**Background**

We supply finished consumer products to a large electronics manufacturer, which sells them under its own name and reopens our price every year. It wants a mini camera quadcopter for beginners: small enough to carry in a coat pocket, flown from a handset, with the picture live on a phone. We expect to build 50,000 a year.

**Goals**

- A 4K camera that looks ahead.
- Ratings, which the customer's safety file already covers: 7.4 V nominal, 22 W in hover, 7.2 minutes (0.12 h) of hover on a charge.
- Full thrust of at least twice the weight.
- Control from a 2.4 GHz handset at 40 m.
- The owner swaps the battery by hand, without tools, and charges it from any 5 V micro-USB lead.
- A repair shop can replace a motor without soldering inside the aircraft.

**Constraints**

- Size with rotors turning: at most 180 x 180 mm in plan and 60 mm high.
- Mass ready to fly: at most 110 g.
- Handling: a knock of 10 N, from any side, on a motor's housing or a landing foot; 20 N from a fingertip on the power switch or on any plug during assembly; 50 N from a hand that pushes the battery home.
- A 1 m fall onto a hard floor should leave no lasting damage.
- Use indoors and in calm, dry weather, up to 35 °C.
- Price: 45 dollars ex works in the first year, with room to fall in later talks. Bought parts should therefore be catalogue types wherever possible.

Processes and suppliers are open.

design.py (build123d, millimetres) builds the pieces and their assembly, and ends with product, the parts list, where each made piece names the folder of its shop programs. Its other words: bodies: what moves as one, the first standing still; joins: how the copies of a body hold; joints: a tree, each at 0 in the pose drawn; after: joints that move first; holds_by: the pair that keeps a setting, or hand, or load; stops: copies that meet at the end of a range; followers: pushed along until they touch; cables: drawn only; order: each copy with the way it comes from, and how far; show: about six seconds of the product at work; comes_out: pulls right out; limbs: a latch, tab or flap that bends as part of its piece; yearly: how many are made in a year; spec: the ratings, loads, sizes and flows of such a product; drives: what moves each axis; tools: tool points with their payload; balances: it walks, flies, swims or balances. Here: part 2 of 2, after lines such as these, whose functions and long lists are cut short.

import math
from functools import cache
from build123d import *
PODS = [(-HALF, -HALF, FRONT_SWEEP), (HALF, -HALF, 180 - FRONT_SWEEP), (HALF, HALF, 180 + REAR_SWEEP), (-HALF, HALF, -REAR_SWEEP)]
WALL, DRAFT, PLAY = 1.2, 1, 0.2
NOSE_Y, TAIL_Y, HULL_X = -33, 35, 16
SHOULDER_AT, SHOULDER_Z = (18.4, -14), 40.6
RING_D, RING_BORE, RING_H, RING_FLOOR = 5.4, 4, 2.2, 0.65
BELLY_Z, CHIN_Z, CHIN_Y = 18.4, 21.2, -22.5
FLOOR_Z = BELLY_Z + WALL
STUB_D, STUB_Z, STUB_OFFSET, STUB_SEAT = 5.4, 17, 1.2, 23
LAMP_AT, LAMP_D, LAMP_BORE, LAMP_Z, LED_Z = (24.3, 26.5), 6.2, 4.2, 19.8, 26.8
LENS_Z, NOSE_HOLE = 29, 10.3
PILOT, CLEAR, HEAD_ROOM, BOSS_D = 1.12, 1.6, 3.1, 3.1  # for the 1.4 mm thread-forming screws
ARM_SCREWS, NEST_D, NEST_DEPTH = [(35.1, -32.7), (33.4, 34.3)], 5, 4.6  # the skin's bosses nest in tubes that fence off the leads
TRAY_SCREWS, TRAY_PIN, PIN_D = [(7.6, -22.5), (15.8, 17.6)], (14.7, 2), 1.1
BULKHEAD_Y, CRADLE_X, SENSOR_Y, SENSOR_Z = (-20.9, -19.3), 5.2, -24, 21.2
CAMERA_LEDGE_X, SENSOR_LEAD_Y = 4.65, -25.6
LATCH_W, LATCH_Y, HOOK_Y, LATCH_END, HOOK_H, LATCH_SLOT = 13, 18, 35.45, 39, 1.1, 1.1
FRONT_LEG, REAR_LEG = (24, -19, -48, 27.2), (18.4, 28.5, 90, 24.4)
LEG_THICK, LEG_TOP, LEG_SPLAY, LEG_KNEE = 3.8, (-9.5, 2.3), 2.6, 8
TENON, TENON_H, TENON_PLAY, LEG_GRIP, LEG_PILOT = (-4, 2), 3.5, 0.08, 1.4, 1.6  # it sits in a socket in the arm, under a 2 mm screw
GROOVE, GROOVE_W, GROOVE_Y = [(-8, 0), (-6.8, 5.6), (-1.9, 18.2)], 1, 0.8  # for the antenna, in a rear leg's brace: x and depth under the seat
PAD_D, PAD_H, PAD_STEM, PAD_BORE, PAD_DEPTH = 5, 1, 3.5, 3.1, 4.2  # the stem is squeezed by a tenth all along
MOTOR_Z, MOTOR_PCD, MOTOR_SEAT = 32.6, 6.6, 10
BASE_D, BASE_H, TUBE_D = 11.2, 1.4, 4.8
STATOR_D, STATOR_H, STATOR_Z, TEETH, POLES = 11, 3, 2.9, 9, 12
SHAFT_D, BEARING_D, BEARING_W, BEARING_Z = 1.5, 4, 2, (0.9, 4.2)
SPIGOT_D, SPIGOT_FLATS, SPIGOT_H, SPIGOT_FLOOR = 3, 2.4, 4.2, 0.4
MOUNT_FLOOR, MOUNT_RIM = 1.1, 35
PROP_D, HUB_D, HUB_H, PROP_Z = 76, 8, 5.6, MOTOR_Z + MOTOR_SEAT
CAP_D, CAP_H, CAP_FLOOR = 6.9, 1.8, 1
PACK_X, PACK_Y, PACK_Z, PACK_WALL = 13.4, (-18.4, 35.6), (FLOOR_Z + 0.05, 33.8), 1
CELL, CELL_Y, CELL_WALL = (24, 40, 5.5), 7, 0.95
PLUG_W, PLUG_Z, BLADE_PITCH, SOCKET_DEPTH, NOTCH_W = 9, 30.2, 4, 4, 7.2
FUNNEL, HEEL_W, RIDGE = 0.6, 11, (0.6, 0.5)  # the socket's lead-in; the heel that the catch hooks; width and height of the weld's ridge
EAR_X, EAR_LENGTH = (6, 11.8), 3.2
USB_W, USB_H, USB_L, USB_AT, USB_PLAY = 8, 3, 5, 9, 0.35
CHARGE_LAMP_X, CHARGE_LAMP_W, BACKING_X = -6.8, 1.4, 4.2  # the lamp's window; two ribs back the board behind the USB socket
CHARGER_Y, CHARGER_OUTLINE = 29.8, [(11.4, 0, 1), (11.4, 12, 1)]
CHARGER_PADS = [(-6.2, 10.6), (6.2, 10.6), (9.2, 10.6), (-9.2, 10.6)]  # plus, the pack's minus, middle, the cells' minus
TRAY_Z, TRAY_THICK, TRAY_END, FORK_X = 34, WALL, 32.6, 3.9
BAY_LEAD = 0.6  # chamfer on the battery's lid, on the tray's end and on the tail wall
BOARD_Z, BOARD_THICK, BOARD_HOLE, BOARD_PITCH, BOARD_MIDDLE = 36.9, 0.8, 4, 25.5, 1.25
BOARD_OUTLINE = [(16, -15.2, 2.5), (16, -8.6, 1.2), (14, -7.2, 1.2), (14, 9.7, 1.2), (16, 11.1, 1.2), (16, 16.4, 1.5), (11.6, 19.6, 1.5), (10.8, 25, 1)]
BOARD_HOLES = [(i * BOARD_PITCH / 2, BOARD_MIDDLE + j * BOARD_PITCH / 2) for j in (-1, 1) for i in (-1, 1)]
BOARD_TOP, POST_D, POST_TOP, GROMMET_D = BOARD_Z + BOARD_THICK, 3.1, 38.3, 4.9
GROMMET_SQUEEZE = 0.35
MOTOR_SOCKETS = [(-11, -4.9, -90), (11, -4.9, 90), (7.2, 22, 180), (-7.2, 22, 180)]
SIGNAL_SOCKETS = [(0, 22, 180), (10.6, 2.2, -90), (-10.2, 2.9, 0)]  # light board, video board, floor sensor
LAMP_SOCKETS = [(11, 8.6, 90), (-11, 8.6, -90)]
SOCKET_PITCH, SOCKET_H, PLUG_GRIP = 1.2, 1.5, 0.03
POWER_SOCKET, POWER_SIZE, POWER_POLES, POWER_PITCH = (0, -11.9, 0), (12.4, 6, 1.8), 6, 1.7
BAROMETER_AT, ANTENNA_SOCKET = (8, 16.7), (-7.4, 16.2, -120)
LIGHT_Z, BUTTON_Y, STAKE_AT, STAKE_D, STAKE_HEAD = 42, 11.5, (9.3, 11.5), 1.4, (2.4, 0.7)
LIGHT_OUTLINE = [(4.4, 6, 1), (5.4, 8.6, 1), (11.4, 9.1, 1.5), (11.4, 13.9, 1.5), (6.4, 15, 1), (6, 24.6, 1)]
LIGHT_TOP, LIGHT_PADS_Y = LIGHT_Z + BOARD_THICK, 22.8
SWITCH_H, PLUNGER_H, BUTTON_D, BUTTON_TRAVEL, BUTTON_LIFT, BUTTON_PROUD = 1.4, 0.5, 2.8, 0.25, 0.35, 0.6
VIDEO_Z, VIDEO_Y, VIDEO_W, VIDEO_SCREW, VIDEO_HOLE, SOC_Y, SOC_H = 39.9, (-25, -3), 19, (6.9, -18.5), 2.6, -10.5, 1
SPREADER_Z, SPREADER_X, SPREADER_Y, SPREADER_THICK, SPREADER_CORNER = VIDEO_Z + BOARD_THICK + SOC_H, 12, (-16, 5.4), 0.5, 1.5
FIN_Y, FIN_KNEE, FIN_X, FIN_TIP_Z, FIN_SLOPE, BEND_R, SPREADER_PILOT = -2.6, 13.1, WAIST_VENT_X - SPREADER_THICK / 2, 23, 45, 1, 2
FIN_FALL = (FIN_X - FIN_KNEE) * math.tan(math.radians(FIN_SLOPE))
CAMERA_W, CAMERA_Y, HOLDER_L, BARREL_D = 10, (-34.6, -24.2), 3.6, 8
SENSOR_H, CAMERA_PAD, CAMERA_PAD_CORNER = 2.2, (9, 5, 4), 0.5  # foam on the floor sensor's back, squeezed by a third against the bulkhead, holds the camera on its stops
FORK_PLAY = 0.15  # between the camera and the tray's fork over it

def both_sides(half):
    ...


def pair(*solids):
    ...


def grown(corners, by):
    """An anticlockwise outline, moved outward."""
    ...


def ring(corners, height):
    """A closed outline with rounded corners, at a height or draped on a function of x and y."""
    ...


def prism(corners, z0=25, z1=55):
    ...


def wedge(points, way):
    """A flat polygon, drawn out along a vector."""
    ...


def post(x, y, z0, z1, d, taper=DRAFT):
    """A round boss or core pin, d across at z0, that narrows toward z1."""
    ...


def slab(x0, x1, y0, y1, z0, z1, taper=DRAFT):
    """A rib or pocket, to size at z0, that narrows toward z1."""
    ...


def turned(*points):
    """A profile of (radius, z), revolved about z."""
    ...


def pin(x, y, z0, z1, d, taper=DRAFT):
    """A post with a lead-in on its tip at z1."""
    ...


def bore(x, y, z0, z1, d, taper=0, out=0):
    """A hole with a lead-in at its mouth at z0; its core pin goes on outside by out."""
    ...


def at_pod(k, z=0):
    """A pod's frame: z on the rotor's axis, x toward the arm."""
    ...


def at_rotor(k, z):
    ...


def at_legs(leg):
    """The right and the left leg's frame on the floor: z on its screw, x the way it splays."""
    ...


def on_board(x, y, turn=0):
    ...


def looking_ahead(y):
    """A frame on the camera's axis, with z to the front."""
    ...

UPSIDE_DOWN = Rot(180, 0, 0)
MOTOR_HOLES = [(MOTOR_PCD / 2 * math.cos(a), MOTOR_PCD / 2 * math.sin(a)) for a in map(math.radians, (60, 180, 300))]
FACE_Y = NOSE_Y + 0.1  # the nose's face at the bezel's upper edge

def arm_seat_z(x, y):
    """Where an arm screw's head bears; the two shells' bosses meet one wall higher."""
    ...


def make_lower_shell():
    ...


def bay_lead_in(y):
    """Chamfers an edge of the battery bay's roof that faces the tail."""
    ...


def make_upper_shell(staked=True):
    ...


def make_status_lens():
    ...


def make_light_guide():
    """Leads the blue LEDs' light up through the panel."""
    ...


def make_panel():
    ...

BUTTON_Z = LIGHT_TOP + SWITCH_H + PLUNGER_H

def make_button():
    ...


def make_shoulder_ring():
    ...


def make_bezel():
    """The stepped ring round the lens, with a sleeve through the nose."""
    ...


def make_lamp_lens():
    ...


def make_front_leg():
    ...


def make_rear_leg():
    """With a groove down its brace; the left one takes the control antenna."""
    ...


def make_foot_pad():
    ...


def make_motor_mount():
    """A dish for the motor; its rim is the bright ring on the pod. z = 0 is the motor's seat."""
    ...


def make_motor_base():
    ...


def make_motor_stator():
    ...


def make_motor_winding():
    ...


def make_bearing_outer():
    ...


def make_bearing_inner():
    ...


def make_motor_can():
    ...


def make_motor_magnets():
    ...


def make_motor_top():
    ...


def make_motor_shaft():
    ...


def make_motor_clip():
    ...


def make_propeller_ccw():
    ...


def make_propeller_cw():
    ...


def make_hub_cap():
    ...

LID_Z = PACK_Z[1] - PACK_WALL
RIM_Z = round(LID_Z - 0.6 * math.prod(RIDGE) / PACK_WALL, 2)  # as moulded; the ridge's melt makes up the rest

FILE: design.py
PACK_PLAN = both_sides([(9.4, PACK_Y[0], 1.5), (PACK_X, PACK_Y[0] + 4.6, 2), (PACK_X, PACK_Y[1], 1.5)])
PACK_FLOOR = PACK_Z[0] + PACK_WALL
USB_Z, CELL_FRONT, CELL_REAR = PACK_FLOOR + USB_AT, CELL_Y - CELL[1] / 2, CELL_Y + CELL[1] / 2
ON_CHARGER = Plane((0, CHARGER_Y, PACK_FLOOR), x_dir=(-1, 0, 0), z_dir=(0, 1, 0)).location


def tub(wall=0):
    """The case's body, chamfered below; with a wall, the room inside it."""
    levels = [(-1.5 - wall * 0.3, PACK_Z[0] + wall), (-0.16 - wall, PACK_Z[0] + 1.5 + wall * 0.4), (-wall, LID_Z)]
    return Solid.make_loft([ring(grown(PACK_PLAN, by), z) for by, z in levels], ruled=True)


BOX_X = PLUG_W / 2 + PLAY + CELL_WALL  # walls close round the socket and take its push
FRONT_SHIELD, REAR_SHIELD = (PACK_Y[0] + SOCKET_DEPTH + 0.1, CELL_FRONT - 0.25), (CELL_REAR + 0.25, CELL_REAR + 0.25 + CELL_WALL)


def tub_notches():
    """For the socket, the micro-USB socket and the charge lamp."""
    usb, lamp = USB_W / 2 + USB_PLAY, CHARGE_LAMP_W / 2
    return [slab(-NOTCH_W / 2, NOTCH_W / 2, PACK_Y[0] - 1, PACK_Y[0] + 2, PLUG_Z - 2.55, LID_Z, -1),
            slab(-usb, usb, PACK_Y[1] - 2, PACK_Y[1] + 1, USB_Z - USB_H / 2 - USB_PLAY, LID_Z, -1),
            slab(CHARGE_LAMP_X - lamp, CHARGE_LAMP_X + lamp, PACK_Y[1] - 2, PACK_Y[1] + 1, USB_Z - lamp, LID_Z, -1)]


def tub_room():
    with BuildPart() as room:
        add(tub(PACK_WALL))
        add(tub_notches())
        add(slab(-BOX_X, BOX_X, *FRONT_SHIELD, LID_Z, PACK_Z[0], -0.55), mode=Mode.SUBTRACT)  # walls shield both ends of the cells
        add(pair(slab(BOX_X - CELL_WALL, BOX_X, PACK_Y[0], FRONT_SHIELD[0] + 0.5, LID_Z - 1.6, PACK_Z[0], -0.55)), mode=Mode.SUBTRACT)
        shield = slab(-PACK_X, PACK_X, *REAR_SHIELD, LID_Z, PACK_Z[0], -0.6)
        add(shield.cut(*pair(slab(BACKING_X + 0.8, PACK_X + 1, CELL_REAR - 1, CHARGER_Y, LID_Z - 1, LID_Z + 1, -1))), mode=Mode.SUBTRACT)  # the strips pass over its ends
        add(pair(slab(BACKING_X - CELL_WALL / 2, BACKING_X + CELL_WALL / 2, REAR_SHIELD[1] - 0.5, CHARGER_Y - 0.11, LID_Z - 0.5, PACK_Z[0], -0.5)), mode=Mode.SUBTRACT)
        for y in (CHARGER_Y - 0.25 - CELL_WALL, CHARGER_Y + BOARD_THICK + 0.15):  # slots for the charger board
            add(pair(slab(CHARGER_OUTLINE[0][0] - 0.7, PACK_X, y, y + CELL_WALL, USB_Z - 0.5, PACK_Z[0], -0.6)), mode=Mode.SUBTRACT)
    return room.part


def weld_ridges():
    """Energy directors on the rim and on both shields; they melt down as the lid is welded on."""
    w, h = RIDGE
    face = lambda side: Solid.make_loft([ring(grown(PACK_PLAN, side * half - PACK_WALL / 2), z) for half, z in ((w / 2, RIM_Z), (w / 10, RIM_Z + h))], ruled=True)
    rim = face(1).cut(face(-1), *[notch.translate((0, 0, 1)) for notch in tub_notches()], *pair(slab(NOTCH_W / 2 - 1, BOX_X - 1.5, PACK_Y[0] - 1, PACK_Y[0] + 2, RIM_Z, LID_Z + 1, 0)))
    across = [wedge([(-x, sum(y) / 2 + a, RIM_Z + b) for a, b in ((-w / 2, 0), (w / 2, 0), (w / 10, h), (-w / 10, h))], (2 * x, 0, 0))
              for x, y in ((BOX_X - 0.1, FRONT_SHIELD), (BACKING_X + 0.7, REAR_SHIELD))]
    return [*rim.solids(), *across]


def make_battery_case(welded=True):
    with BuildPart() as case:
        add(tub())
        add(slab(-HEEL_W / 2, HEEL_W / 2, HOOK_Y - 2, HOOK_Y - 0.15, PACK_Z[0] + 1.5, PACK_Z[0], 0))  # the heel that the catch hooks
        add(tub_room(), mode=Mode.SUBTRACT)
        if not welded:
            split(bisect_by=Plane.XY.offset(RIM_Z), keep=Keep.BOTTOM)
            add(weld_ridges())
    return case.part


def make_battery_lid():
    with BuildPart() as lid:
        add(prism(PACK_PLAN, LID_Z, PACK_Z[1]))
        chamfer(lid.edges().group_by(Axis.Z)[-1], BAY_LEAD - 0.1)
        end = PACK_Y[1] + EAR_LENGTH  # two ears for a fingernail, with room for a USB plug between them
        add(pair(slab(*EAR_X, PACK_Y[1] - 1, end, LID_Z, PACK_Z[1], 0), slab(*EAR_X, end - 1.2, end, PACK_Z[1], PACK_Z[1] + 1.4, 2)))
        for x, width, z in ((0, USB_W + 2 * USB_PLAY, USB_H / 2 + USB_PLAY), (CHARGE_LAMP_X, CHARGE_LAMP_W, CHARGE_LAMP_W / 2)):  # close the notches over the micro-USB socket and the lamp
            add(slab(x - width / 2 + 0.1, x + width / 2 - 0.1, PACK_Y[1] - 1.2, PACK_Y[1], LID_Z, USB_Z + z))
        x, front, rear = PACK_X - PACK_WALL - 0.15, PACK_Y[0] + PACK_WALL + 0.1, PACK_Y[1] - PACK_WALL - 0.15
        add(pair(slab(6.6, 8.4, front, front + 1.2, LID_Z, LID_Z - 1.2), slab(x - 1.2, x, rear - 3, rear, LID_Z, LID_Z - 1.2)))  # lugs that locate it
    return lid.part


def make_cell():
    with BuildPart() as cell:
        Box(*CELL, align=(Align.CENTER, Align.CENTER, Align.MIN))
        fillet(cell.edges().filter_by(Axis.Y), 1.6)
    return cell.part


def make_usb_socket():
    """Upright micro-USB B socket, with the standard's 6.9 x 1.85 mouth, 3.5 deep."""
    mouth = both_sides([(2.7, -0.925), (3.45, -0.175), (3.45, 0.925)])
    with BuildPart() as socket:
        add(slab(-USB_W / 2, USB_W / 2, -USB_H / 2, USB_H / 2, 0, USB_L, 0))
        add(wedge([(x, y, USB_L) for x, y in mouth], (0, 0, -3.5)), mode=Mode.SUBTRACT)
        add(slab(-2.5, 2.5, 0.05, 0.65, 1, USB_L - 0.8, 0))  # tongue
    return socket.part


def blades(*levels):
    """Plus and minus, through sections of (y, play); the minus blade is lower, which keys the pair."""
    section = lambda x, h, y, play: Wire.make_polygon([(x + i * (0.3 + play), y, j * (h + play)) for i, j in ((-1, -1), (1, -1), (1, 1), (-1, 1))])
    return [Solid.make_loft([section(side * BLADE_PITCH / 2, h, *level) for level in levels], ruled=True) for side, h in ((1, 1.5), (-1, 1.2))]


def make_battery_socket():
    with BuildPart() as socket:
        add(slab(-3.5, 3.5, 0, 1.2, -2.55, LID_Z - PLUG_Z, 0))
        add(slab(-PLUG_W / 2, PLUG_W / 2, PACK_WALL + 0.12, SOCKET_DEPTH, -2.55, LID_Z - PLUG_Z, 0))
        add(blades((0, FUNNEL + 0.05), (FUNNEL + 0.2, 0.05), (SOCKET_DEPTH - 0.5, 0.05)), mode=Mode.SUBTRACT)
    return socket.part


def make_battery_plug():
    """Its neck lies in the bulkhead's notch, between a flange that takes the push and a body that takes the pull."""
    thick, flange = BULKHEAD_Y[1] - BULKHEAD_Y[0], PACK_Y[0] - BULKHEAD_Y[1]
    with BuildPart() as plug:
        add(slab(-3.5, 3.5, -thick, 0, -2.5, TRAY_Z - PLUG_Z, 0))
        add(slab(-PLUG_W / 2, PLUG_W / 2, 0, flange, -2.5, 2.2, 0))
        add(slab(-PLUG_W / 2, PLUG_W / 2, -thick - 2, -thick, -2.5, 0.6, 0))
        tip = flange + SOCKET_DEPTH - 0.7
        add(blades((flange, 0), (tip - 0.4, 0), (tip, -0.2)))
    return plug.part


# ================================================================ Tray, boards and camera
def make_tray():
    """Roofs the battery bay from end to end. Its front is an open fork round the leads, whose prongs keep the camera in its cradle at a knock."""
    back, (pin_x, pin_y) = CAMERA_Y[1], TRAY_PIN
    fork = [(4.7, BULKHEAD_Y[0] + 0.8, 0.5), (4.7, back + 1.3, 0.3), (FORK_X, back + 1.3, 0.3), (FORK_X, -28, 0.5), (6.2, -28, 0.8), (6.2, -24.3, 0.5), (10.2, -24.3, 1.2), (10.6, -19, 1)]
    ear = [(14.6, pin_y - 3, 1), (pin_x + 1.5, pin_y - 1.2, 1), (pin_x + 1.5, pin_y + 1.2, 1), (14.6, pin_y + 3, 1)]
    plan = [*fork, (14.6, -14.6, 2), *ear, (14.6, 13.4, 2), (17.5, 16, 1), (17.5, 19.6, 1.2), (14.6, 19.6, 0.5), (14.6, 25.8, 1), (PACK_X, 27, 1), (PACK_X, TRAY_END, 2)]
    top = TRAY_Z + TRAY_THICK
    prong = [(back + 0.02, TRAY_Z), (back + 0.05, TRAY_Z - 3.2), (back + 0.5, TRAY_Z - 4), (back + 1.1, TRAY_Z - 4), (back + 1.2, TRAY_Z)]
    with BuildPart() as tray:
        add(prism(both_sides(plan), TRAY_Z, top))
        add(bay_lead_in(TRAY_END), mode=Mode.SUBTRACT)
        add(slab(-CAMERA_W, CAMERA_W, NOSE_Y, prong[0][0], TRAY_Z, TRAY_Z + FORK_PLAY, 0), mode=Mode.SUBTRACT)
        add(pair(wedge([(0, y, z) for y, z in prong], (9, 0, 0)) & slab(FORK_X + 0.05, CRADLE_X - 0.1, back - 1, back + 2, TRAY_Z, TRAY_Z - 5)))
        add([pin(x, y, top, POST_TOP, POST_D) for x, y in BOARD_HOLES])
        add(pair(post(*VIDEO_SCREW, top, VIDEO_Z, BOSS_D + 0.5), pin(*VIDEO_SCREW, VIDEO_Z, VIDEO_Z + BOARD_THICK - 0.1, VIDEO_HOLE - 0.1)))
        add([bore(x, y, POST_TOP, TRAY_Z, PILOT) for x, y in BOARD_HOLES] + pair(post(*VIDEO_SCREW, TRAY_Z, VIDEO_Z + 1, PILOT, 0)), mode=Mode.SUBTRACT)
        add(pair(*[post(x, y, TRAY_Z, top, CLEAR, 0) for x, y in TRAY_SCREWS], post(*TRAY_PIN, TRAY_Z, top, PIN_D + PLAY, 0)), mode=Mode.SUBTRACT)
    return tray.part


def make_grommet():
    low, high = BOARD_Z - TRAY_Z - TRAY_THICK, POST_TOP - TRAY_Z - TRAY_THICK + GROMMET_SQUEEZE
    with BuildPart() as grommet:
        add(turned((POST_D / 2, 0), (GROMMET_D / 2, 0), (GROMMET_D / 2, low), (BOARD_HOLE / 2, low), (BOARD_HOLE / 2, low + BOARD_THICK),
                   (GROMMET_D / 2, low + BOARD_THICK), (GROMMET_D / 2, high), (POST_D / 2, high)))
    return grommet.part


def bare_board(outline, holes, d):
    with BuildPart() as board:
        add(prism(both_sides(outline), 0, BOARD_THICK))
        with Locations(*holes):
            Hole(d / 2)
    return board.part


def make_flight_board():
    return bare_board(BOARD_OUTLINE, BOARD_HOLES, BOARD_HOLE)


def make_light_board():
    return bare_board(LIGHT_OUTLINE, both_sides([STAKE_AT]), STAKE_D + 0.2)


def make_charger_board():
    with BuildPart() as board:
        add(prism(both_sides(CHARGER_OUTLINE), 0, BOARD_THICK))
    return board.part


def plug_shape(poles, grip=0):
    w = (poles * SOCKET_PITCH + 0.6 + grip) / 2
    return slab(-w, w, -1.9, 1.4, 0.3, SOCKET_H, 0).fuse(slab(-w + 0.6, w - 0.6, -2.5, -1.9, 0.3, SOCKET_H, 0))


def socket(poles):
    """Pico-EZmate header, 1.2 mm pitch: the plug is pressed in from above, its leads leave toward -y."""
    w = (poles * SOCKET_PITCH + 1.8) / 2
    with BuildPart() as header:
        add(slab(-w, w, -2.5, 2, 0, SOCKET_H, 0))
        add(plug_shape(poles), mode=Mode.SUBTRACT)
    return header.part


def plug(poles):
    with BuildPart() as housing:
        add(plug_shape(poles, PLUG_GRIP))
    return housing.part


def power_plug_shape(grip=0):
    w, length, h = POWER_SIZE
    x = (POWER_POLES * POWER_PITCH + 0.8 + grip) / 2
    key = slab(0, x - 1, length / 2 - 1.2, length / 2 - 0.6, 0.3, h, 0)  # a step on the plus side
    return slab(-x, x, 0.6 - length / 2, length / 2 - 1.2, 0.3, h, 0).fuse(slab(0.5 - x, x - 0.5, -length / 2, 0, 0.3, h, 0), key)


def make_power_socket():
    """DF65 header, 1.7 mm pitch: the plug is pressed in from above, its leads leave toward -y."""
    w, length, h = POWER_SIZE
    with BuildPart() as header:
        add(slab(-w / 2, w / 2, -length / 2, length / 2, 0, h, 0))
        add(power_plug_shape(), mode=Mode.SUBTRACT)
    return header.part


def make_power_plug():
    with BuildPart() as housing:
        add(power_plug_shape(PLUG_GRIP))
    return housing.part


def make_antenna_socket():
    """U.FL socket, 2 across."""
    with BuildPart() as jack:
        add(slab(-1.3, 1.3, -1.3, 1.3, 0, 0.35, 0))
        add(pin(0, 0, 0.35, 1.25, 2, 0))
    return jack.part


def make_antenna_plug():
    """U.FL plug; its cable leaves toward -y."""
    with BuildPart() as cap:
        add(post(0, 0, 0.35, 1.9, 2.7, 0))
        add(slab(-0.6, 0.6, -3, 0, 0.7, 1.9, 0))
        add(post(0, 0, 0.35, 1.3, 2 - PLUG_GRIP, 0), mode=Mode.SUBTRACT)
    return cap.part


def make_switch_body():
    with BuildPart() as body:
        add(slab(-2.1, 2.1, -1.4, 1.4, 0, SWITCH_H, 0))
        add(post(0, 0, SWITCH_H - 0.3 - BUTTON_TRAVEL, SWITCH_H, 1.56, 0), mode=Mode.SUBTRACT)
    return body.part


def make_switch_plunger():
    with BuildPart() as plunger:
        add(post(0, 0, SWITCH_H - 0.3, SWITCH_H + PLUNGER_H, 1.5, 0))
    return plunger.part


def make_barometer_foam():
    with BuildPart() as foam:
        add(slab(-2.2, 2.2, -2.2, 2.2, 0, 2.4, 0))
        add(slab(-1.5, 1.5, -1.5, 1.5, 0, 1.3, 0), mode=Mode.SUBTRACT)
    return foam.part


def make_camera_holder():
    """Sensor board and holder with its M7 x 0.35 lens thread; z runs forward from the board's back."""
    with BuildPart() as holder:
        add(slab(-CAMERA_W / 2, CAMERA_W / 2, -CAMERA_W / 2, CAMERA_W / 2, 0, HOLDER_L, 0))
        add(post(0, 0, HOLDER_L, 6.6, 8.6, 0))
        add(post(0, 0, 0.8, 6.6, 7, 0), mode=Mode.SUBTRACT)
        add(slab(-2.3, 2.3, -1.8, 1.8, 0.8, 1.4, 0))  # image sensor
    return holder.part


LENS_FRONT = CAMERA_Y[1] - CAMERA_Y[0]


def make_camera_barrel():
    r = BARREL_D / 2
    with BuildPart() as barrel:
        add(turned((1.5, 3), (3.5, 3), (3.5, 7), (r, 7), (r, LENS_FRONT), (r - 0.6, LENS_FRONT), (r - 0.9, LENS_FRONT - 0.4), (2.4, LENS_FRONT - 0.4),
                   (2.1, LENS_FRONT - 0.8), (2.1, 5), (1.5, 5)))
    return barrel.part


def make_camera_glass():
    with BuildPart() as glass:
        with BuildSketch(Plane.XZ):
            with BuildLine():
                Polyline((0, LENS_FRONT - 0.2), (0, 5), (2.1, 5), (2.1, LENS_FRONT - 0.9))
                TangentArc((0, LENS_FRONT - 0.2), (2.1, LENS_FRONT - 0.9), tangent=(1, 0))
            make_face()
        revolve(axis=Axis.Z)
    return glass.part


def make_camera_pad():
    """At its free size."""
    width, length, thick = CAMERA_PAD
    with BuildPart() as pad:
        with BuildSketch():
            RectangleRounded(width, length, CAMERA_PAD_CORNER)
        extrude(amount=thick)
    return pad.part


def make_video_board():
    with BuildPart() as board:
        add(prism(both_sides([(VIDEO_W / 2, y, 1) for y in VIDEO_Y]), 0, BOARD_THICK))
        with Locations(*both_sides([VIDEO_SCREW])):
            Hole(VIDEO_HOLE / 2)
        add(slab(-4.5, 4.5, SOC_Y - 4.5, SOC_Y + 4.5, BOARD_THICK, BOARD_THICK + SOC_H, 0))  # image processor
        add(slab(-2.5, 2.5, -21.5, -16.5, BOARD_THICK, BOARD_THICK + 0.9, 0))  # Wi-Fi transceiver
        add(pair(slab(5, 7.6, -24, -21.2, BOARD_THICK, BOARD_THICK + 0.7, 0)))  # memory, crystal
        add(slab(-4.5, 4.5, VIDEO_Y[0], VIDEO_Y[0] + 2.6, BOARD_THICK, BOARD_THICK + 0.9, 0))  # flat cable socket, with its flip latch on top
    return board.part


def make_heat_spreader():
    """z = 0 is the face that lies on the image processor."""
    t, tip = SPREADER_THICK, FIN_TIP_Z - SPREADER_Z
    knee, elbow = (t * math.tan(math.radians(angle / 2)) for angle in (FIN_SLOPE, 90 - FIN_SLOPE))
    inner, outer = [(FIN_KNEE, 0), (FIN_X, -FIN_FALL)], [(FIN_X + t, elbow - FIN_FALL), (FIN_KNEE + knee, t)]
    with BuildPart() as spreader:
        with BuildSketch(Plane.XZ.offset(-SPREADER_Y[1])) as side:
            Polygon((0, 0), *inner, (FIN_X, tip), (FIN_X + t, tip), *outer, (0, t), align=None)
            for corners, radius in ((inner, BEND_R), (outer, BEND_R + t)):
                fillet([side.vertices().sort_by_distance((*corner, 0))[0] for corner in corners], radius)
        extrude(amount=SPREADER_Y[1] - FIN_Y)
        fillet(spreader.edges().filter_by(Axis.X).group_by(Axis.Z)[0], SPREADER_CORNER)
        mirror(about=Plane.YZ)
        add(slab(-SPREADER_X, SPREADER_X, SPREADER_Y[0], FIN_Y, 0, t, 0))
        for y, radius in ((SPREADER_Y[0], SPREADER_CORNER), (FIN_Y, t)):
            fillet([spreader.edges().filter_by(Axis.Z).sort_by_distance((side * SPREADER_X, y, t / 2))[0] for side in (-1, 1)], radius)
        Hole(SPREADER_PILOT / 2)  # for the die's pilot
    return spreader.part


def make_floor_sensor():
    with BuildPart() as sensor:
        add(slab(-4.5, 4.5, -2.8, 2.8, 0, 1.4, 0))
        add(slab(-2.5, 2.5, -1.6, 1.6, 1.4, SENSOR_H, 0))
        add(post(0, 0, -1.6, 0, 3, 0))
    return sensor.part


def make_lamp():
    with BuildPart() as led:
        add(post(0, 0, 0, 5.2, 3, 0))
        fillet(led.edges().sort_by(Axis.Z)[-1], 1.45)
        add(post(0, 0, 0, 1, 3.8, 0))
        add(pair(slab(1, 1.5, -0.25, 0.25, -4, 0, 0)))
    return led.part


def screw(d, length, head, high, point=0.8):
    """A pan head with a cross recess; the head bears on z = 0."""
    with BuildPart() as piece:
        add(turned((0, -length), (d * (0.11 if point > 0.5 else 0.38), -length), (d / 2, point * d - length), (d / 2, 0), (head / 2, 0), (head / 2, high), (0, high)))
        fillet(piece.edges().sort_by(Axis.Z)[-1], high * 0.5)
        for turn in (0, 90):
            add(wedge([(-d * 0.62, -d * 0.11, high), (d * 0.62, -d * 0.11, high), (d * 0.15, -d * 0.11, high * 0.25), (-d * 0.15, -d * 0.11, high * 0.25)],
                      (0, d * 0.22, 0)).rotate(Axis.Z, turn), mode=Mode.SUBTRACT)
    return piece.part


if __name__ == "__main__":
    ALL = range(4)
    at_motor = [at_pod(k, MOTOR_Z) for k in ALL]
    at_bell = [at_rotor(k, MOTOR_Z) for k in ALL]
    legs = [(place, l[3]) for l in (FRONT_LEG, REAR_LEG) for place in at_legs(l)]
    shell_screw, leg_screw = screw(1.4, 5, 2.7, 1.16), screw(2, 8, 3.8, 1.66)
    motor_screw, hub_screw = screw(1.4, 2.5, 2.5, 0.5, 0.12), screw(1.6, 5, 3.2, 1.3, 0.12)
    board_screw, shoulder_screw = screw(1.4, 3.5, 4.6, 0.9, 0.2), screw(2, 6, 3.8, 1.66)
    copies = lambda piece, places: [place * piece for place in places]
    assembly = Compound(children=[
        Location() * make_lower_shell(),  # Lower shell-1
        Location() * make_upper_shell(),  # Upper shell-1
        Location() * make_panel(),  # Panel-1
        Location() * make_light_guide(),  # Light guide-1
        Location() * make_status_lens(),  # Status lens-1
        Pos(0, BUTTON_Y, BUTTON_Z) * make_button(),  # Power button-1
        *copies(make_shoulder_ring(), [Pos(x, y, SHOULDER_Z) for x, y in both_sides([SHOULDER_AT])]),  # Shoulder ring
        *copies(shoulder_screw, [Pos(x, y, SHOULDER_Z + RING_FLOOR) * Rot(0, 0, 25) for x, y in both_sides([SHOULDER_AT])]),  # Shoulder screw
        *copies(shell_screw, [Pos(x, y, arm_seat_z(x, y)) * UPSIDE_DOWN for x, y in both_sides(ARM_SCREWS)]),  # Arm screw
        looking_ahead(FACE_Y) * make_bezel(),  # Lens bezel-1
        *copies(make_front_leg(), at_legs(FRONT_LEG)),  # Front leg
        *copies(make_rear_leg(), at_legs(REAR_LEG)),  # Rear leg
        *copies(leg_screw, [place * Pos(0, 0, z + TENON_H + LEG_GRIP) for place, z in legs]),  # Leg screw
        *copies(make_foot_pad(), [place * Pos(LEG_SPLAY, 0, PAD_H) for place, _ in legs] + [at_pod(k, STUB_Z) * Pos(STUB_OFFSET, 0) for k in ALL]),  # Foot pad
        *copies(make_lamp(), [Pos(x, y, LED_Z + 1) * UPSIDE_DOWN for x, y in both_sides([LAMP_AT])]),  # Belly lamp
        *copies(make_lamp_lens(), [Pos(x, y, LAMP_Z) for x, y in both_sides([LAMP_AT])]),  # Lamp lens
        *copies(make_motor_mount(), at_motor),  # Motor mount
        *copies(shell_screw, [at_pod(k, STUB_SEAT) * Pos(STUB_OFFSET, 0) * UPSIDE_DOWN for k in ALL]),  # Mount screw
        *copies(motor_screw, [place * Pos(x, y, -MOUNT_FLOOR) * UPSIDE_DOWN for place in at_motor for x, y in MOTOR_HOLES]),  # Motor screw
        *copies(make_motor_base(), at_motor),  # Motor base
        *copies(make_motor_stator(), at_motor),  # Motor stator
        *copies(make_motor_winding(), at_motor),  # Motor winding
        *copies(make_bearing_outer(), [place * Pos(0, 0, z) for z in BEARING_Z for place in at_motor]),  # Bearing outer ring
        *copies(make_bearing_inner(), [place * Pos(0, 0, z) for z in BEARING_Z for place in at_bell]),  # Bearing inner ring
        *copies(make_motor_can(), at_bell),  # Motor can
        *copies(make_motor_magnets(), at_bell),  # Motor magnets
        *copies(make_motor_top(), at_bell),  # Motor top
        *copies(make_motor_shaft(), at_bell),  # Motor shaft
        *copies(make_motor_clip(), at_bell),  # Motor clip
        *copies(make_propeller_ccw(), [at_rotor(k, PROP_Z) for k in (0, 2)]),  # Propeller CCW
        *copies(make_propeller_cw(), [at_rotor(k, PROP_Z) for k in (1, 3)]),  # Propeller CW
        *copies(make_hub_cap(), [at_rotor(k, PROP_Z + HUB_H) for k in ALL]),  # Hub cap
        *copies(hub_screw, [at_rotor(k, PROP_Z + HUB_H + CAP_FLOOR) for k in ALL]),  # Hub screw
        Location() * make_tray(),  # Tray-1
        *copies(shell_screw, [Pos(x, y, TRAY_Z + TRAY_THICK) for x, y in both_sides(TRAY_SCREWS)]),  # Tray screw
        Pos(0, 0, BOARD_Z) * make_flight_board(),  # Flight board-1
        *copies(make_grommet(), [Pos(x, y, TRAY_Z + TRAY_THICK) for x, y in BOARD_HOLES]),  # Board grommet
        *copies(board_screw, [Pos(x, y, POST_TOP) for x, y in BOARD_HOLES]),  # Board screw
        on_board(*BAROMETER_AT) * make_barometer_foam(),  # Barometer foam-1
        *copies(socket(3), [on_board(*s) for s in MOTOR_SOCKETS]),  # Motor socket
        *copies(plug(3), [on_board(*s) for s in MOTOR_SOCKETS]),  # Motor plug
        *copies(socket(4), [on_board(*s) for s in SIGNAL_SOCKETS]),  # Signal socket
        *copies(plug(4), [on_board(*s) for s in SIGNAL_SOCKETS]),  # Signal plug
        *copies(socket(2), [on_board(*s) for s in LAMP_SOCKETS]),  # Lamp socket
        *copies(plug(2), [on_board(*s) for s in LAMP_SOCKETS]),  # Lamp plug
        on_board(*POWER_SOCKET) * make_power_socket(),  # Power socket-1
        on_board(*POWER_SOCKET) * make_power_plug(),  # Power plug-1
        on_board(*ANTENNA_SOCKET[:2]) * make_antenna_socket(),  # Antenna socket-1
        on_board(*ANTENNA_SOCKET) * make_antenna_plug(),  # Antenna plug-1
        Pos(0, 0, LIGHT_Z) * make_light_board(),  # Light board-1
        Pos(0, BUTTON_Y, LIGHT_TOP) * make_switch_body(),  # Power switch-1
        Pos(0, BUTTON_Y, LIGHT_TOP) * make_switch_plunger(),  # Switch plunger-1
        looking_ahead(CAMERA_Y[1]) * make_camera_holder(),  # Camera holder-1
        looking_ahead(CAMERA_Y[1]) * make_camera_barrel(),  # Camera barrel-1
        looking_ahead(CAMERA_Y[1]) * make_camera_glass(),  # Camera lens-1
        Pos(0, (CAMERA_Y[1] + BULKHEAD_Y[0]) / 2, SENSOR_Z + SENSOR_H) * make_camera_pad(),  # Camera pad-1
        Pos(0, 0, VIDEO_Z) * make_video_board(),  # Video board-1
        *copies(board_screw, [Pos(x, y, VIDEO_Z + BOARD_THICK) for x, y in both_sides([VIDEO_SCREW])]),  # Video screw
        Pos(0, 0, SPREADER_Z) * make_heat_spreader(),  # Heat spreader-1
        Pos(0, SENSOR_Y, SENSOR_Z) * make_floor_sensor(),  # Floor sensor-1
        Pos(0, BULKHEAD_Y[1], PLUG_Z) * make_battery_plug(),  # Battery plug-1
        Location() * make_battery_case(),  # Battery case-1
        Location() * make_battery_lid(),  # Battery lid-1
        *copies(make_cell(), [Pos(0, CELL_Y, PACK_FLOOR + k * CELL[2]) for k in (0, 1)]),  # Cell
        Pos(0, PACK_Y[0], PLUG_Z) * make_battery_socket(),  # Battery socket-1
        ON_CHARGER * make_charger_board(),  # Charger board-1
        ON_CHARGER * Pos(0, USB_AT, BOARD_THICK) * make_usb_socket(),  # USB socket-1
    ])


# ================================================================ Wiring
def lead(d, colour, points, first=None, last=None, body="airframe"):
    """A wire through points; first and last are its directions at the ends."""
    points = [Vector(p) for p in points]
    steps = [(b - a).normalized() for a, b in zip(points, points[1:])]
    ways = [Vector(first or steps[0]), *(a + b for a, b in zip(steps, steps[1:])), Vector(last or steps[-1])]
    return {"d": d, "finish": f"{colour} rubber", "through": [[body, [round(v, 2) for v in p], [round(v, 3) for v in w.normalized()]] for p, w in zip(points, ways)]}


def loom(d, colours, route, first, last, side=1):
    """Wires side by side along a route of (x, y, z, pitch); at a pitch under d, the row tilts up on its edge. side -1 is its mirror image."""
    points = [Vector(side * x, y, z) for x, y, z, _ in route]
    first, last = ((side * x, y, z) for x, y, z in (first, last))
    ways = [Vector(first), *(c - a for a, c in zip(points, points[2:])), Vector(last)]
    levels = [Vector(way.Y, -way.X) if math.hypot(way.X, way.Y) > 0.2 * way.length else None for way in ways]
    across = [next(level for level in levels if level).normalized()]
    for level in levels[1:]:
        level = level.normalized() if level else across[-1]
        across.append(-level if level.dot(across[-1]) < 0 else level)
    steps = [a * pitch + Vector(0, 0, math.sqrt(max(d * d - pitch * pitch, 0))) for a, (*_, pitch) in zip(across, route)]
    return [lead(d, colour, [p + step * (k - (len(colours) - 1) / 2) for p, step in zip(points, steps)], first, last) for k, colour in enumerate(colours)]


def from_pod(k, *route):
    """A route in a pod's frame, from the motor's winding down through the mount's window and on into the arm."""
    start = [(4.3, 0, MOTOR_Z + STATOR_Z - 0.65, 0.72), (5, 0, MOTOR_Z + 0.55, 0.72), (6.8, 0, MOTOR_Z - 0.2, 0.72)]
    return [(*(at_pod(k) * Pos(x, y, z)).position, pitch) for x, y, z, pitch in (*start, *route)]


PHASES, SIGNALS = ("red", "yellow", "black"), ("red", "black", "yellow", "white")
LEAD_Z, LOFT_Z, TAB_Y = BOARD_TOP + 0.9, LID_Z - 0.4, CELL_FRONT - 2.2

FRONT_ROUTE = from_pod(1, (9.2, -0.8, 33.2, 0.5), (11.4, -1.45, 34.6, 0.15), (13.6, -1.58, 35.9, 0.05), (16.8, -1.5, 36.45, 0.1), (20, -1.4, 36.4, 0.1), (24, -1.35, 36.4, 0.1), (33, -0.6, 36.6, 0.55))
FRONT_ROUTE += [(21, -8.6, 37.4, 0.85), (16.8, -5.4, LEAD_Z, 1.1), (13.5, -4.9, LEAD_Z, 1.2)]
REAR_ROUTE = from_pod(2, (9.4, -0.8, 32, 0.6), (13, -2.6, 31.4, 0.2), (16, -3.65, 31.35, 0.15), (19.2, -4.7, 31.35, 0.2), (23, -5.4, 31.4, 0.55))
REAR_ROUTE += [(17.4, 29.4, 32.8, 0.72), (13.9, 28.4, 35.7, 0.72), (11, 28.1, 37.5, 0.8), (8.3, 27.2, 38.4, 1), (7.2, 24.5, LEAD_Z, 1.2)]
LAMP_ROUTE = [(13.5, 8.6, LEAD_Z, 1.2), (16.2, 8.7, 36.6, 0.9), (17.2, 11, 33.2, 0.6), (18.7, 17, 32.2, 0.6), (21.6, 23.2, 31.9, 1.2), (LAMP_AT[0], LAMP_AT[1] - 0.25, 31.3, 2.5)]
CANOPY_ROUTE = [(0, 24.5, LEAD_Z, 1.2), (0, 26.2, 38.2, 1.1), (0, 27.6, 39.5, 1), (0, 26.3, 40.8, 0.9), (0.9, 23, 40.7, 0.7), (2.8, 17, 40.3, 0.55), (3, 8, 40.1, 0.55), (0, 4.6, 40.1, 0.55),
                (-3, 8, 40.1, 0.55), (-2.4, 15, 41.1, 0.6), (-0.4, 19.6, LIGHT_Z - 0.3, 1.3), (0, LIGHT_PADS_Y, LIGHT_Z - 0.25, 1.6)]
SENSOR_ROUTE = [(-3, SENSOR_LEAD_Y, SENSOR_Z + 1.7, 0.52), (-6, SENSOR_LEAD_Y, SENSOR_Z + 1.75, 0.52), (-7.7, SENSOR_LEAD_Y, 23.8, 0.52), (-8.4, SENSOR_LEAD_Y - 0.1, 26, 0.52),
                (-8.5, SENSOR_LEAD_Y - 0.2, 30, 0.52), (-8.9, -25.4, 35.2, 0.52), (-9.8, -22.4, 37.7, 0.52), (-10.6, -17.5, 39.1, 0.52), (-11, -12, 39.7, 0.52),
                (-10.9, -6, 39.6, 0.6), (-10.4, -2.4, 39.5, 0.95), (-10.2, 0.4, LEAD_Z, 1.2)]
POWER_ROUTE = [(0, -22, PLUG_Z + 0.6, 1.22), (0, -22, 34.8, 1.3), (0, -20.9, 37.6, 1.45), (0, -18.1, LEAD_Z + 0.15, 1.6), (0, POWER_SOCKET[1] - POWER_SIZE[1] / 2, LEAD_Z + 0.15, POWER_PITCH)]
FLAT_ROUTE = [(0, y, z, 0.3) for y, z in ((-24.6, 34), (-25.2, 35.2), (-27.4, 35.8), (-29.4, 36.6), (-30.1, 38.4), (-29.3, 40.2), (-27.4, 41.1), (VIDEO_Y[0], VIDEO_Z + BOARD_THICK + 0.45))]
ANTENNA_ROUTE = [(on_board(*ANTENNA_SOCKET) * Pos(0, -3, 1.3)).position, (-13.2, 19.5, 38.4), (-16.4, 20.7, 35.2), (-18.4, 20.7, 30.6),
                 *[(at_legs(REAR_LEG)[1] * Pos(x, GROOVE_Y, REAR_LEG[3] - depth)).position for x, depth in ((GROOVE[0][0], -1.8), *GROOVE[:2], (-4.4, 11.8), (-2.1, 17.7))]]
CABLES = [
    *[wire for side in (-1, 1) for wire in loom(0.7, PHASES, FRONT_ROUTE, (0, 0, -1), (-1, 0, 0), side)],
    *[wire for side in (-1, 1) for wire in loom(0.7, PHASES, REAR_ROUTE, (0, 0, -1), (0, -1, 0), side)],
    *[wire for side in (-1, 1) for wire in loom(0.5, SIGNALS[:2], LAMP_ROUTE, (1, 0, 0), (0, 1, 0), side)],
    *loom(0.5, SIGNALS[::-1], CANOPY_ROUTE, (0, 1, 0), (0, 1, 0)),  # a loop of 50, to plug in with the shells apart
    *loom(0.5, SIGNALS, [(8.1, 2.2, LEAD_Z, 1.2), (4.4, 0.8, 40, 1.2), (3, -2.6, 41.05, 1.2), (3, -4.6, VIDEO_Z + BOARD_THICK + 0.25, 1.2)], (-1, 0, 0.2), (0, -1, 0)),
    *loom(0.5, SIGNALS, SENSOR_ROUTE, (-1, 0, 0), (0, 1, 0)),
    *loom(1.2, ["black"] * 3 + ["red"] * 3, POWER_ROUTE, (0, 0, 1), (0, 1, 0)),
    *loom(0.15, ["orange"] * 24, FLAT_ROUTE, (0, 0, 1), (0, 1, 0)),  # the camera's flat cable, 24 ways, with a loop of 8 to spare
    lead(0.8, "black", ANTENNA_ROUTE, (-0.87, 0.5, 0)),  # control antenna: coaxial cable, whose last quarter wave is bare of its screen and runs down the left rear leg
    lead(0.5, "grey", [(8.4, -24, VIDEO_Z + BOARD_THICK + 0.25), (8.3, -27, 40.5), (8, -29.2, 37), (7.8, -29.4, 29), (8.1, -28.2, 24.6), (9.6, -25.4, 23.4), (11, -20.6, 23.6)],
         (0, -1, 0)),  # Wi-Fi antenna, a quarter wave, in the right cheek
    *[lead(0.2, colour, [(x, CELL_FRONT, z), *way], (0, -1, 0), body="battery") for x, z, colour, way in (  # cell tabs: the middle two are welded together; plus goes to the socket
        (-8.5, 23.5, "white", [(-8.5, TAB_Y + 0.8, 26), (-8.5, CELL_FRONT, 28.5)]),
        (7, 29, "red", [(7, TAB_Y + 0.4, 29.8), (6.4, TAB_Y, 31.4), (PLUG_W / 2, TAB_Y, 31.7)]))],
    *[lead(0.3, colour, [*start, (-x, CELL_FRONT, LOFT_Z), (-x, CELL_FRONT + 3, LOFT_Z), (-x, CELL_REAR - 3, LOFT_Z), (-x, CELL_REAR + 1, LOFT_Z),
                         (-x, CHARGER_Y, PACK_FLOOR + up + 0.4)], body="battery")
      for (x, up), colour, start in zip(CHARGER_PADS, ("red", "black", "white", "black"), (  # insulated copper strips, 2 x 0.2, over the cells to the charger board
          [(PLUG_W / 2, TAB_Y, 32.2), (6, TAB_Y + 0.6, 32.3)], [(-PLUG_W / 2, TAB_Y, 32.2), (-6, TAB_Y + 0.6, 32.3)],
          [(-8.5, CELL_FRONT, 28.5), (-9, CELL_FRONT - 1.2, 29.6), (-9.2, CELL_FRONT - 1.2, 31.4)],
          [(9.2, CELL_FRONT, 23.5), (9.2, CELL_FRONT - 1.4, 25), (9.2, CELL_FRONT - 1.4, 31.2)]))],
]


# ================================================================ Product
def named(piece, count):
    return [f"{piece}-{k + 1}" for k in range(count)]


def made(material, finish, **more):
    return {"material": material, "finish": finish, **more}


def bought(name, material, finish, grams, **more):
    return {"bought": name, "material": material, "finish": finish, "grams": grams, **more}


def thread(male, d, pitch, z0, z1, x=0, y=0):
    return {"male": male, "d": d, "pitch": pitch, "from": [x, y, z0], "to": [x, y, z1]}


def put(copies, way=None, travel=30):
    return {"put": copies if isinstance(copies, list) else [copies], **({"from": way, "travel": travel} if way else {})}


UP, DOWN, AHEAD, ASTERN = [0, 0, 1], [0, 0, -1], [0, -1, 0], [0, 1, 0]
ROTORS = ["front left rotor", "front right rotor", "rear right rotor", "rear left rotor"]
PROPELLERS = ["Propeller CCW-1", "Propeller CW-1", "Propeller CCW-2", "Propeller CW-2"]
LEGS = named("Front leg", 2) + named("Rear leg", 2)
MOTOR = "brushless outrunner motor 1103, 7000 KV, 7.4 V, 3.2 A peak, flatted spigot"
CAMERA = "camera module 4K, 110 degree M7 lens, 24-way flat cable, 3.3 V 0.3 W"
SWITCH = "tactile switch KMR231, 4.2 x 2.8 x 1.9, 3 N"
CATCH_FREE, CATCH_STOP = 5.4, 6  # degrees that the tongue bends
BLACK, GREY = "#141416 plastic", "#55565a plastic"
fixed_parts = lambda n: [f"Motor {part}-{n}" for part in ("base", "stator", "winding")] + [f"Bearing outer ring-{n + k}" for k in (0, 4)]
turning_parts = lambda n: [f"Motor {part}-{n}" for part in ("can", "magnets", "top", "shaft", "clip")] + [f"Bearing inner ring-{n + k}" for k in (0, 4)]
spin = lambda turns: {name: (-1) ** k * 360 * turns for k, name in enumerate(ROTORS)}

PIECES = {
    "Lower shell": made("PC-ABS", BLACK),
    "Upper shell": made("PC-ABS", GREY, set=True),
    "Panel": made("PC", "#06070d plastic"),
    "Light guide": made("PC", "#2f4bff plastic"),
    "Status lens": made("PC", "#f2f2f2 plastic"),
    "Power button": made("ABS", BLACK),
    "Shoulder ring": made("PA6", BLACK),
    "Lens bezel": made("ABS", BLACK),
    "Front leg": made("PA6", BLACK),
    "Rear leg": made("PA6", BLACK),
    "Foot pad": made("silicone", "black rubber"),
    "Lamp lens": made("PC", "clear"),
    "Motor mount": made("PA6-GF30", "#7d8085 plastic"),
    "Propeller CCW": made("PA6", "#b9b7b2 plastic"),
    "Propeller CW": made("PA6", "#b9b7b2 plastic"),
    "Hub cap": made("ABS", BLACK),
    "Tray": made("PC-ABS", BLACK),
    "Camera pad": made("foam", "black foam"),  # microcellular polyurethane, self-adhesive underneath
    "Battery case": made("PC-ABS V0", BLACK, set=True),
    "Battery lid": made("PC-ABS V0", BLACK),
    "Heat spreader": made("aluminium 1050-H14", "black anodised"),
    "Flight board": made("FR4", "green"),
    "Light board": made("FR4", "black"),
    "Charger board": made("FR4", "green"),
}
for name, piece in PIECES.items():
    piece["folder"] = name.lower().replace(" ", "_")

product = {
    "name": "Mini camera quadcopter",
    "yearly": 50000,
    "pieces": {
        **PIECES,
        "Shoulder screw": {"bought": "TAPPING 2x6", "finish": "nickel"},
        "Arm screw": {"bought": "TAPPING 1.4x5", "finish": "blackened steel"},
        "Mount screw": {"bought": "TAPPING 1.4x5", "finish": "blackened steel"},
        "Leg screw": {"bought": "TAPPING 2x8"},
        "Tray screw": {"bought": "TAPPING 1.4x5"},
        "Hub screw": bought("pan head screw M1.6 x 5, cross recess 0, locking patch", "steel", "blackened steel", 0.13,
                            threads=[thread(True, 1.6, 0.35, 0, -5)]),  # the spigot's flats carry the torque
        "Motor screw": bought("pan head screw M1.4 x 2.5, cross recess 00, locking patch", "steel", "blackened steel", 0.04, threads=[thread(True, 1.4, 0.3, 0, -2.5)]),
        **dict.fromkeys(("Board screw", "Video screw"), bought("flange head thread-forming screw 1.4 x 3.5, cross recess 00", "steel", "zinc steel", 0.1,
                                                               threads=[thread(True, 1.4, -0.45, 0, -3.5)])),
        "Motor base": bought(MOTOR, "aluminium", "black anodised", 0.35, threads=[thread(False, 1.4, 0.3, 0, BASE_H, x, y) for x, y in MOTOR_HOLES]),
        "Motor stator": bought(MOTOR, "electrical steel", "steel", 0.8),
        "Motor winding": bought(MOTOR, "copper", "copper", 0.45),
        "Bearing outer ring": bought(MOTOR, "bearing steel", "steel", 0.08),  # 681X-ZZ, 1.5 x 4 x 2
        "Bearing inner ring": bought(MOTOR, "bearing steel", "steel", 0.03),
        "Motor can": bought(MOTOR, "steel", "nickel", 0.7),
        "Motor magnets": bought(MOTOR, "neodymium", "nickel", 0.55),
        "Motor top": bought(MOTOR, "aluminium", "black anodised", 0.42, threads=[thread(False, 1.6, 0.35, MOTOR_SEAT + SPIGOT_H, MOTOR_SEAT + SPIGOT_FLOOR)]),
        "Motor shaft": bought(MOTOR, "hardened steel", "steel", 0.12),
        "Motor clip": bought(MOTOR, "spring steel", "blackened steel", 0.01),
        "Board grommet": bought("damping grommet for a 4 mm hole, 0.8 mm board", "silicone", "blue rubber", 0.03),
        "Barometer foam": bought("self-adhesive open-cell foam cap 4.4 x 4.4", "foam", "black foam", 0.01),
        "Motor socket": bought("Pico-EZmate header, 3 poles, 3 A", "nylon", "white plastic", 0.04),
        "Motor plug": bought("Pico-EZmate plug, 3 poles, 3 A, keyed, with 28 AWG leads", "nylon", "black plastic", 0.03),
        "Signal socket": bought("Pico-EZmate header, 4 poles", "nylon", "white plastic", 0.05),
        "Signal plug": bought("Pico-EZmate plug, 4 poles, keyed, with 32 AWG leads", "nylon", "black plastic", 0.04),
        "Lamp socket": bought("Pico-EZmate header, 2 poles", "nylon", "white plastic", 0.03),
        "Lamp plug": bought("Pico-EZmate plug, 2 poles, keyed, with 32 AWG leads", "nylon", "black plastic", 0.02),
        "Power socket": bought("DF65 header, 6 poles, 4.5 A a pole", "nylon", "black plastic", 0.12),
        "Power plug": bought("DF65 plug, 6 poles, 4.5 A a pole, keyed, with 22 AWG leads", "nylon", "black plastic", 0.1),
        "Antenna socket": bought("U.FL coaxial socket, 50 ohm", "brass", "gold", 0.02),
        "Antenna plug": bought("U.FL coaxial plug with 0.81 mm cable and 2.4 GHz quarter-wave antenna", "brass", "gold", 0.06),
        "Belly lamp": {"bought": "LED 3", "finish": "blue"},
        "Power switch": bought(SWITCH, "nylon and steel", "steel", 0.02),
        "Switch plunger": bought(SWITCH, "nylon", "black plastic", 0.01),
        "Camera holder": bought(CAMERA, "plastic and FR4", "black plastic", 0.7),
        "Camera barrel": bought(CAMERA, "plastic", "black plastic", 0.4),
        "Camera lens": bought(CAMERA, "glass", "#0b0d1c plastic", 0.2),
        "Video board": bought("Wi-Fi video module: circuit board 22 x 19, 2.4 GHz, 3.3 V 1 W", "FR4", "red", 1.7),
        "Floor sensor": bought("optical flow sensor module, 3.3 V 20 mA, I2C", "FR4", "black plastic", 0.3),
        "Battery plug": bought("blade battery plug, 2 poles, 15 A, keyed, with three 22 AWG leads a pole", "nylon and brass", "black plastic", 0.7),
        "Battery socket": bought("blade battery socket, 2 poles, 15 A, keyed", "nylon and brass", "black plastic", 0.5),
        "Cell": bought("lithium polymer pouch cell 552440, 3.7 V, 420 mAh, 35C", "lithium polymer", "aluminium", 11.6),
        "USB socket": bought("micro-USB B socket 105133-0001, upright, 5 V 1.8 A", "nylon and steel", "steel", 0.2),
    },
    "bodies": {
        "airframe": ["Lower shell-1"],
        **{name: turning_parts(k + 1) + [PROPELLERS[k], f"Hub cap-{k + 1}", f"Hub screw-{k + 1}"] for k, name in enumerate(ROTORS)},
        "button": ["Power button-1"], "plunger": ["Switch plunger-1"],
        "battery": ["Battery case-1", "Battery lid-1", "Cell-1", "Cell-2", "Battery socket-1", "Charger board-1", "USB socket-1"],
    },
    "joins": [
        ["Panel-1", "Upper shell-1", "glue"], ["Light guide-1", "Panel-1", "glue"], ["Status lens-1", "Panel-1", "glue"],
        ["Upper shell-1", "Light board-1", "stake"], ["Power switch-1", "Light board-1", "solder"],
        ["Lens bezel-1", "Lower shell-1", "glue"], ["Floor sensor-1", "Lower shell-1", "glue"],
        ["Heat spreader-1", "Video board-1", "glue"], ["Barometer foam-1", "Flight board-1", "glue"], ["Camera pad-1", "Floor sensor-1", "glue"],  # thermal tape; self-adhesive
        ["Cell-1", "Battery case-1", "glue"], ["Cell-2", "Cell-1", "glue"],  # double-sided tape
        ["Battery lid-1", "Battery case-1", "weld"],  # ultrasonic, on the ridges of the case as moulded
        ["USB socket-1", "Charger board-1", "solder"],
        *[[copy, "Lower shell-1", "glue"] for copy in named("Belly lamp", 2) + named("Lamp lens", 2)],
        *[[pad, seat, "press"] for pad, seat in zip(named("Foot pad", 8), LEGS + ["Lower shell-1"] * 4)],
        *[join for kind, count in (("Motor", 4), ("Signal", 3), ("Lamp", 2), ("Power", 1), ("Antenna", 1)) for n in range(1, count + 1)
          for join in ([f"{kind} socket-{n}", "Flight board-1", "solder"], [f"{kind} plug-{n}", f"{kind} socket-{n}", "press"])],  # the plugs' friction locks
    ],
    "joints": [
        *[{"name": name, "type": "hinge", "on": "airframe", "moves": name, "at": [*PODS[k][:2], PROP_Z], "axis": UP} for k, name in enumerate(ROTORS)],
        # The switch's own spring returns the plunger and the button that lies on it
        {"name": "button", "type": "slide", "on": "airframe", "moves": "button", "at": [0, BUTTON_Y, BUTTON_Z], "axis": DOWN, "range": [-BUTTON_LIFT, BUTTON_TRAVEL], "holds_by": "hand"},
        {"name": "plunger", "type": "slide", "on": "airframe", "moves": "plunger", "at": [0, BUTTON_Y, BUTTON_Z], "axis": DOWN, "range": [0, BUTTON_TRAVEL]},
        {"name": "battery", "type": "slide", "on": "airframe", "moves": "battery", "at": [0, TAIL_Y, 26], "axis": ASTERN, "range": [0, 58], "comes_out": True,
         "after": {"catch": CATCH_FREE}, "holds_by": ["Lower shell-1", "Battery case-1"]},
    ],
    "limbs": [{"name": "catch", "of": "Lower shell-1", "box": [[-LATCH_W / 2 - 0.4, LATCH_Y, BELLY_Z - 0.5], [LATCH_W / 2 + 0.4, LATCH_END + 1, FLOOR_Z + 2]],
               "at": [0, LATCH_Y, BELLY_Z + WALL / 2], "axis": [-1, 0, 0], "range": [0, CATCH_STOP]}],
    # The square hook locks the pack in. A thumb frees it with 3 N on the tab; the strap stops the tongue at 0.9% strain.
    "followers": [{"joint": "plunger", "between": ["Switch plunger-1", "Power button-1"], "toward": -1}],
    "stops": [{"joint": "button", "at": -BUTTON_LIFT, "between": ["Power button-1", "Panel-1"]}, {"joint": "button", "at": BUTTON_TRAVEL, "between": ["Power button-1", "Switch plunger-1"]},
              {"joint": "plunger", "at": BUTTON_TRAVEL, "between": ["Switch plunger-1", "Power switch-1"]},
              {"joint": "catch", "at": CATCH_STOP, "between": ["catch", "Lower shell-1"]},
              {"joint": "battery", "at": 0, "between": ["Battery socket-1", "Battery plug-1"]}],
    # 7000 rpm/V gives 1.36 mN m/A, less 0.3 A for losses: 2.5 mN m at 2.1 A, and 4 mN m at 3.2 A, which turns the propeller at 21,500 rpm.
    "drives": [{"joint": name, "by": [f"Motor stator-{k + 1}", f"Motor magnets-{k + 1}"], "rated": 0.0025, "peak": 0.004, "speed": 129000, "brake": False}
               for k, name in enumerate(ROTORS)],
    "tools": [{"on": "Camera holder-1", "at": [0, CAMERA_Y[0], LENS_Z], "payload_kg": 0}],
    "balances": True,  # it flies
    # PACK 7.4 V, 10 A peak (11.6 A when flat): two cells > protector and 20 A fuse on the charger board > battery socket and plug > six leads > flight board J1.
    # VBAT: PACK > main switch Q3, which feeds all else. The power switch turns it on by J7; U1 then holds it on by Q4, and lets go at a long press. Off, under 1 uA flows.
    #   Rotors: sensorless drivers U5 to U8 > J3 to J6 > three phase wires in each arm. U6 and U8 are strapped to run clockwise. No brakes or encoders.
    #   U1 caps the duty at 5.3 V from the measured pack voltage, which gives the 3.2 A peak; each driver's own limit cuts every cycle at 3.3 A, stalled too.
    #   A phase conducts for two thirds of a turn, so a 3 A motor plug carries 2.7 A rms at most. U1 sets and reads each driver through the bus switch U10.
    #   Belly lamps, 10 mA each: J10, J11 > Q2. Panel LEDs, 22 mA: J7 > light board > Q1. Status LED, 4 mA: lit whenever VBAT is on.
    # +3V3, 1 A: step-down U4 > controller U1, radio U2 with its antenna on J12, inertial sensor U3, barometer U9; video board by J8, camera by its flat cable; floor sensor by J9.
    #   The video board's 1 W leaves by 22 cm2 of spreader and board, about 40 K over the room; U1 rests it after two minutes on the ground.
    # Charging, 5 V 0.5 A: micro-USB > step-up charger with balancing and thermistor on the charger board > cells. Its lamp is lit while it charges, and blinks at a fault.
    # Stop: the handset's stop or a crash raises DRVOFF on all four drivers, and so does a dead controller; a lost signal or a pack under 6.4 V lands it first.
    "cables": CABLES,
    "order": [
        put("Lower shell-1"),
        put(LEGS, DOWN), put(named("Leg screw", 4), UP),  # and the antenna is pushed down into its groove
        put(named("Belly lamp", 2), UP), put(named("Lamp lens", 2), DOWN),
        put("Floor sensor-1", UP),
        {"put": ["Camera holder-1", "Camera barrel-1", "Camera lens-1"], "path": [[0, 3.15, 0], [0, 0, 30]]},
        put("Camera pad-1", UP), put("Lens bezel-1", AHEAD), put("Battery plug-1", UP),
        *[step for n in (1, 2, 3, 4) for step in (
            {"group": f"drive {n}", "steps": [put(f"Motor mount-{n}"), put(fixed_parts(n) + turning_parts(n), UP),  # its plug goes through the window first
                                              put(named("Motor screw", 3 * n)[-3:], DOWN)]},
            put(f"@drive {n}", UP))],
        put(named("Mount screw", 4), DOWN),
        {"put": ["Tray-1"], "path": [[0, 0, 7], [0, 12, 0], [0, 0, 20]]},  # its fork slides round the camera's cable and the battery's leads
        put(named("Tray screw", 4), UP),
        {"group": "flight controller", "steps": [
            put("Flight board-1"), put(named("Motor socket", 4) + named("Signal socket", 3) + named("Lamp socket", 2) + ["Power socket-1", "Antenna socket-1", "Barometer foam-1"], UP),
            put(named("Board grommet", 4), DOWN)]},
        put("@flight controller", UP), put(named("Board screw", 4), UP),
        put(named("Motor plug", 4) + named("Lamp plug", 2) + ["Power plug-1", "Antenna plug-1"], UP), put("Signal plug-3", UP),
        put("Video board-1", UP), put(named("Video screw", 2), UP), put("Signal plug-2", UP),  # and the camera's flat cable is latched in the socket on top
        put("Heat spreader-1", UP),
        put("Signal plug-1", UP),  # on the canopy's lead, with the canopy held beside it
        {"group": "canopy", "steps": [
            put("Upper shell-1"),
            {"group": "lights", "steps": [put("Light board-1"), put(["Power switch-1", "Switch plunger-1"], UP)]}, put("@lights", DOWN),
            put("Power button-1", UP), {"group": "lit panel", "steps": [put("Panel-1"), put(["Light guide-1", "Status lens-1"], DOWN)]}, put("@lit panel", UP)]},
        put("@canopy", UP), put(named("Arm screw", 4), DOWN), put(named("Shoulder ring", 2), UP), put(named("Shoulder screw", 2), UP),
        put(named("Foot pad", 8), DOWN),
        put(PROPELLERS, UP), put(named("Hub cap", 4), UP), put(named("Hub screw", 4), UP),
        {"group": "battery pack", "steps": [put("Battery case-1"), put("Cell-1", UP), put("Cell-2", UP), put("Battery socket-1", UP),
                                            {"group": "charger", "steps": [put("Charger board-1"), put("USB socket-1", ASTERN)]}, put("@charger", UP), put("Battery lid-1", UP)]},
        put("@battery pack", ASTERN, 60),
    ],
    "show": [
        {"move": {"button": BUTTON_TRAVEL}, "seconds": 0.3}, {"light": True, "move": {"button": 0}, "seconds": 0.4},
        {"move": spin(2), "seconds": 1.5}, {"move": spin(14), "seconds": 3, "steady": True}, {"move": spin(16), "seconds": 1.2},
    ],
    # It hovers on 0.23 N a rotor, at 13,800 rpm and 1.6 mN m; 0.56 N at full speed is 2.4 times its weight.
    "spec": {"grams": 90,
             "volts": 7.4, "watts": 22, "run_hours": 0.12,
             "loads": [*[{"on": f"Motor mount-{n}", "newtons": 10, "way": UP} for n in (1, 3)],  # a knock of 11 times its weight on a pod or a leg
                       *[{"on": leg, "newtons": 10, "way": [1, 0, 0]} for leg in LEGS[::2]],
                       *[{"on": copy, "newtons": 20, "way": DOWN} for copy in ("Motor socket-1", "Motor socket-3", "Lamp socket-2", "Power switch-1")],  # a fingertip
                       {"on": "Battery plug-1", "newtons": 50, "way": AHEAD}]},  # a hand pushes the pack home
}
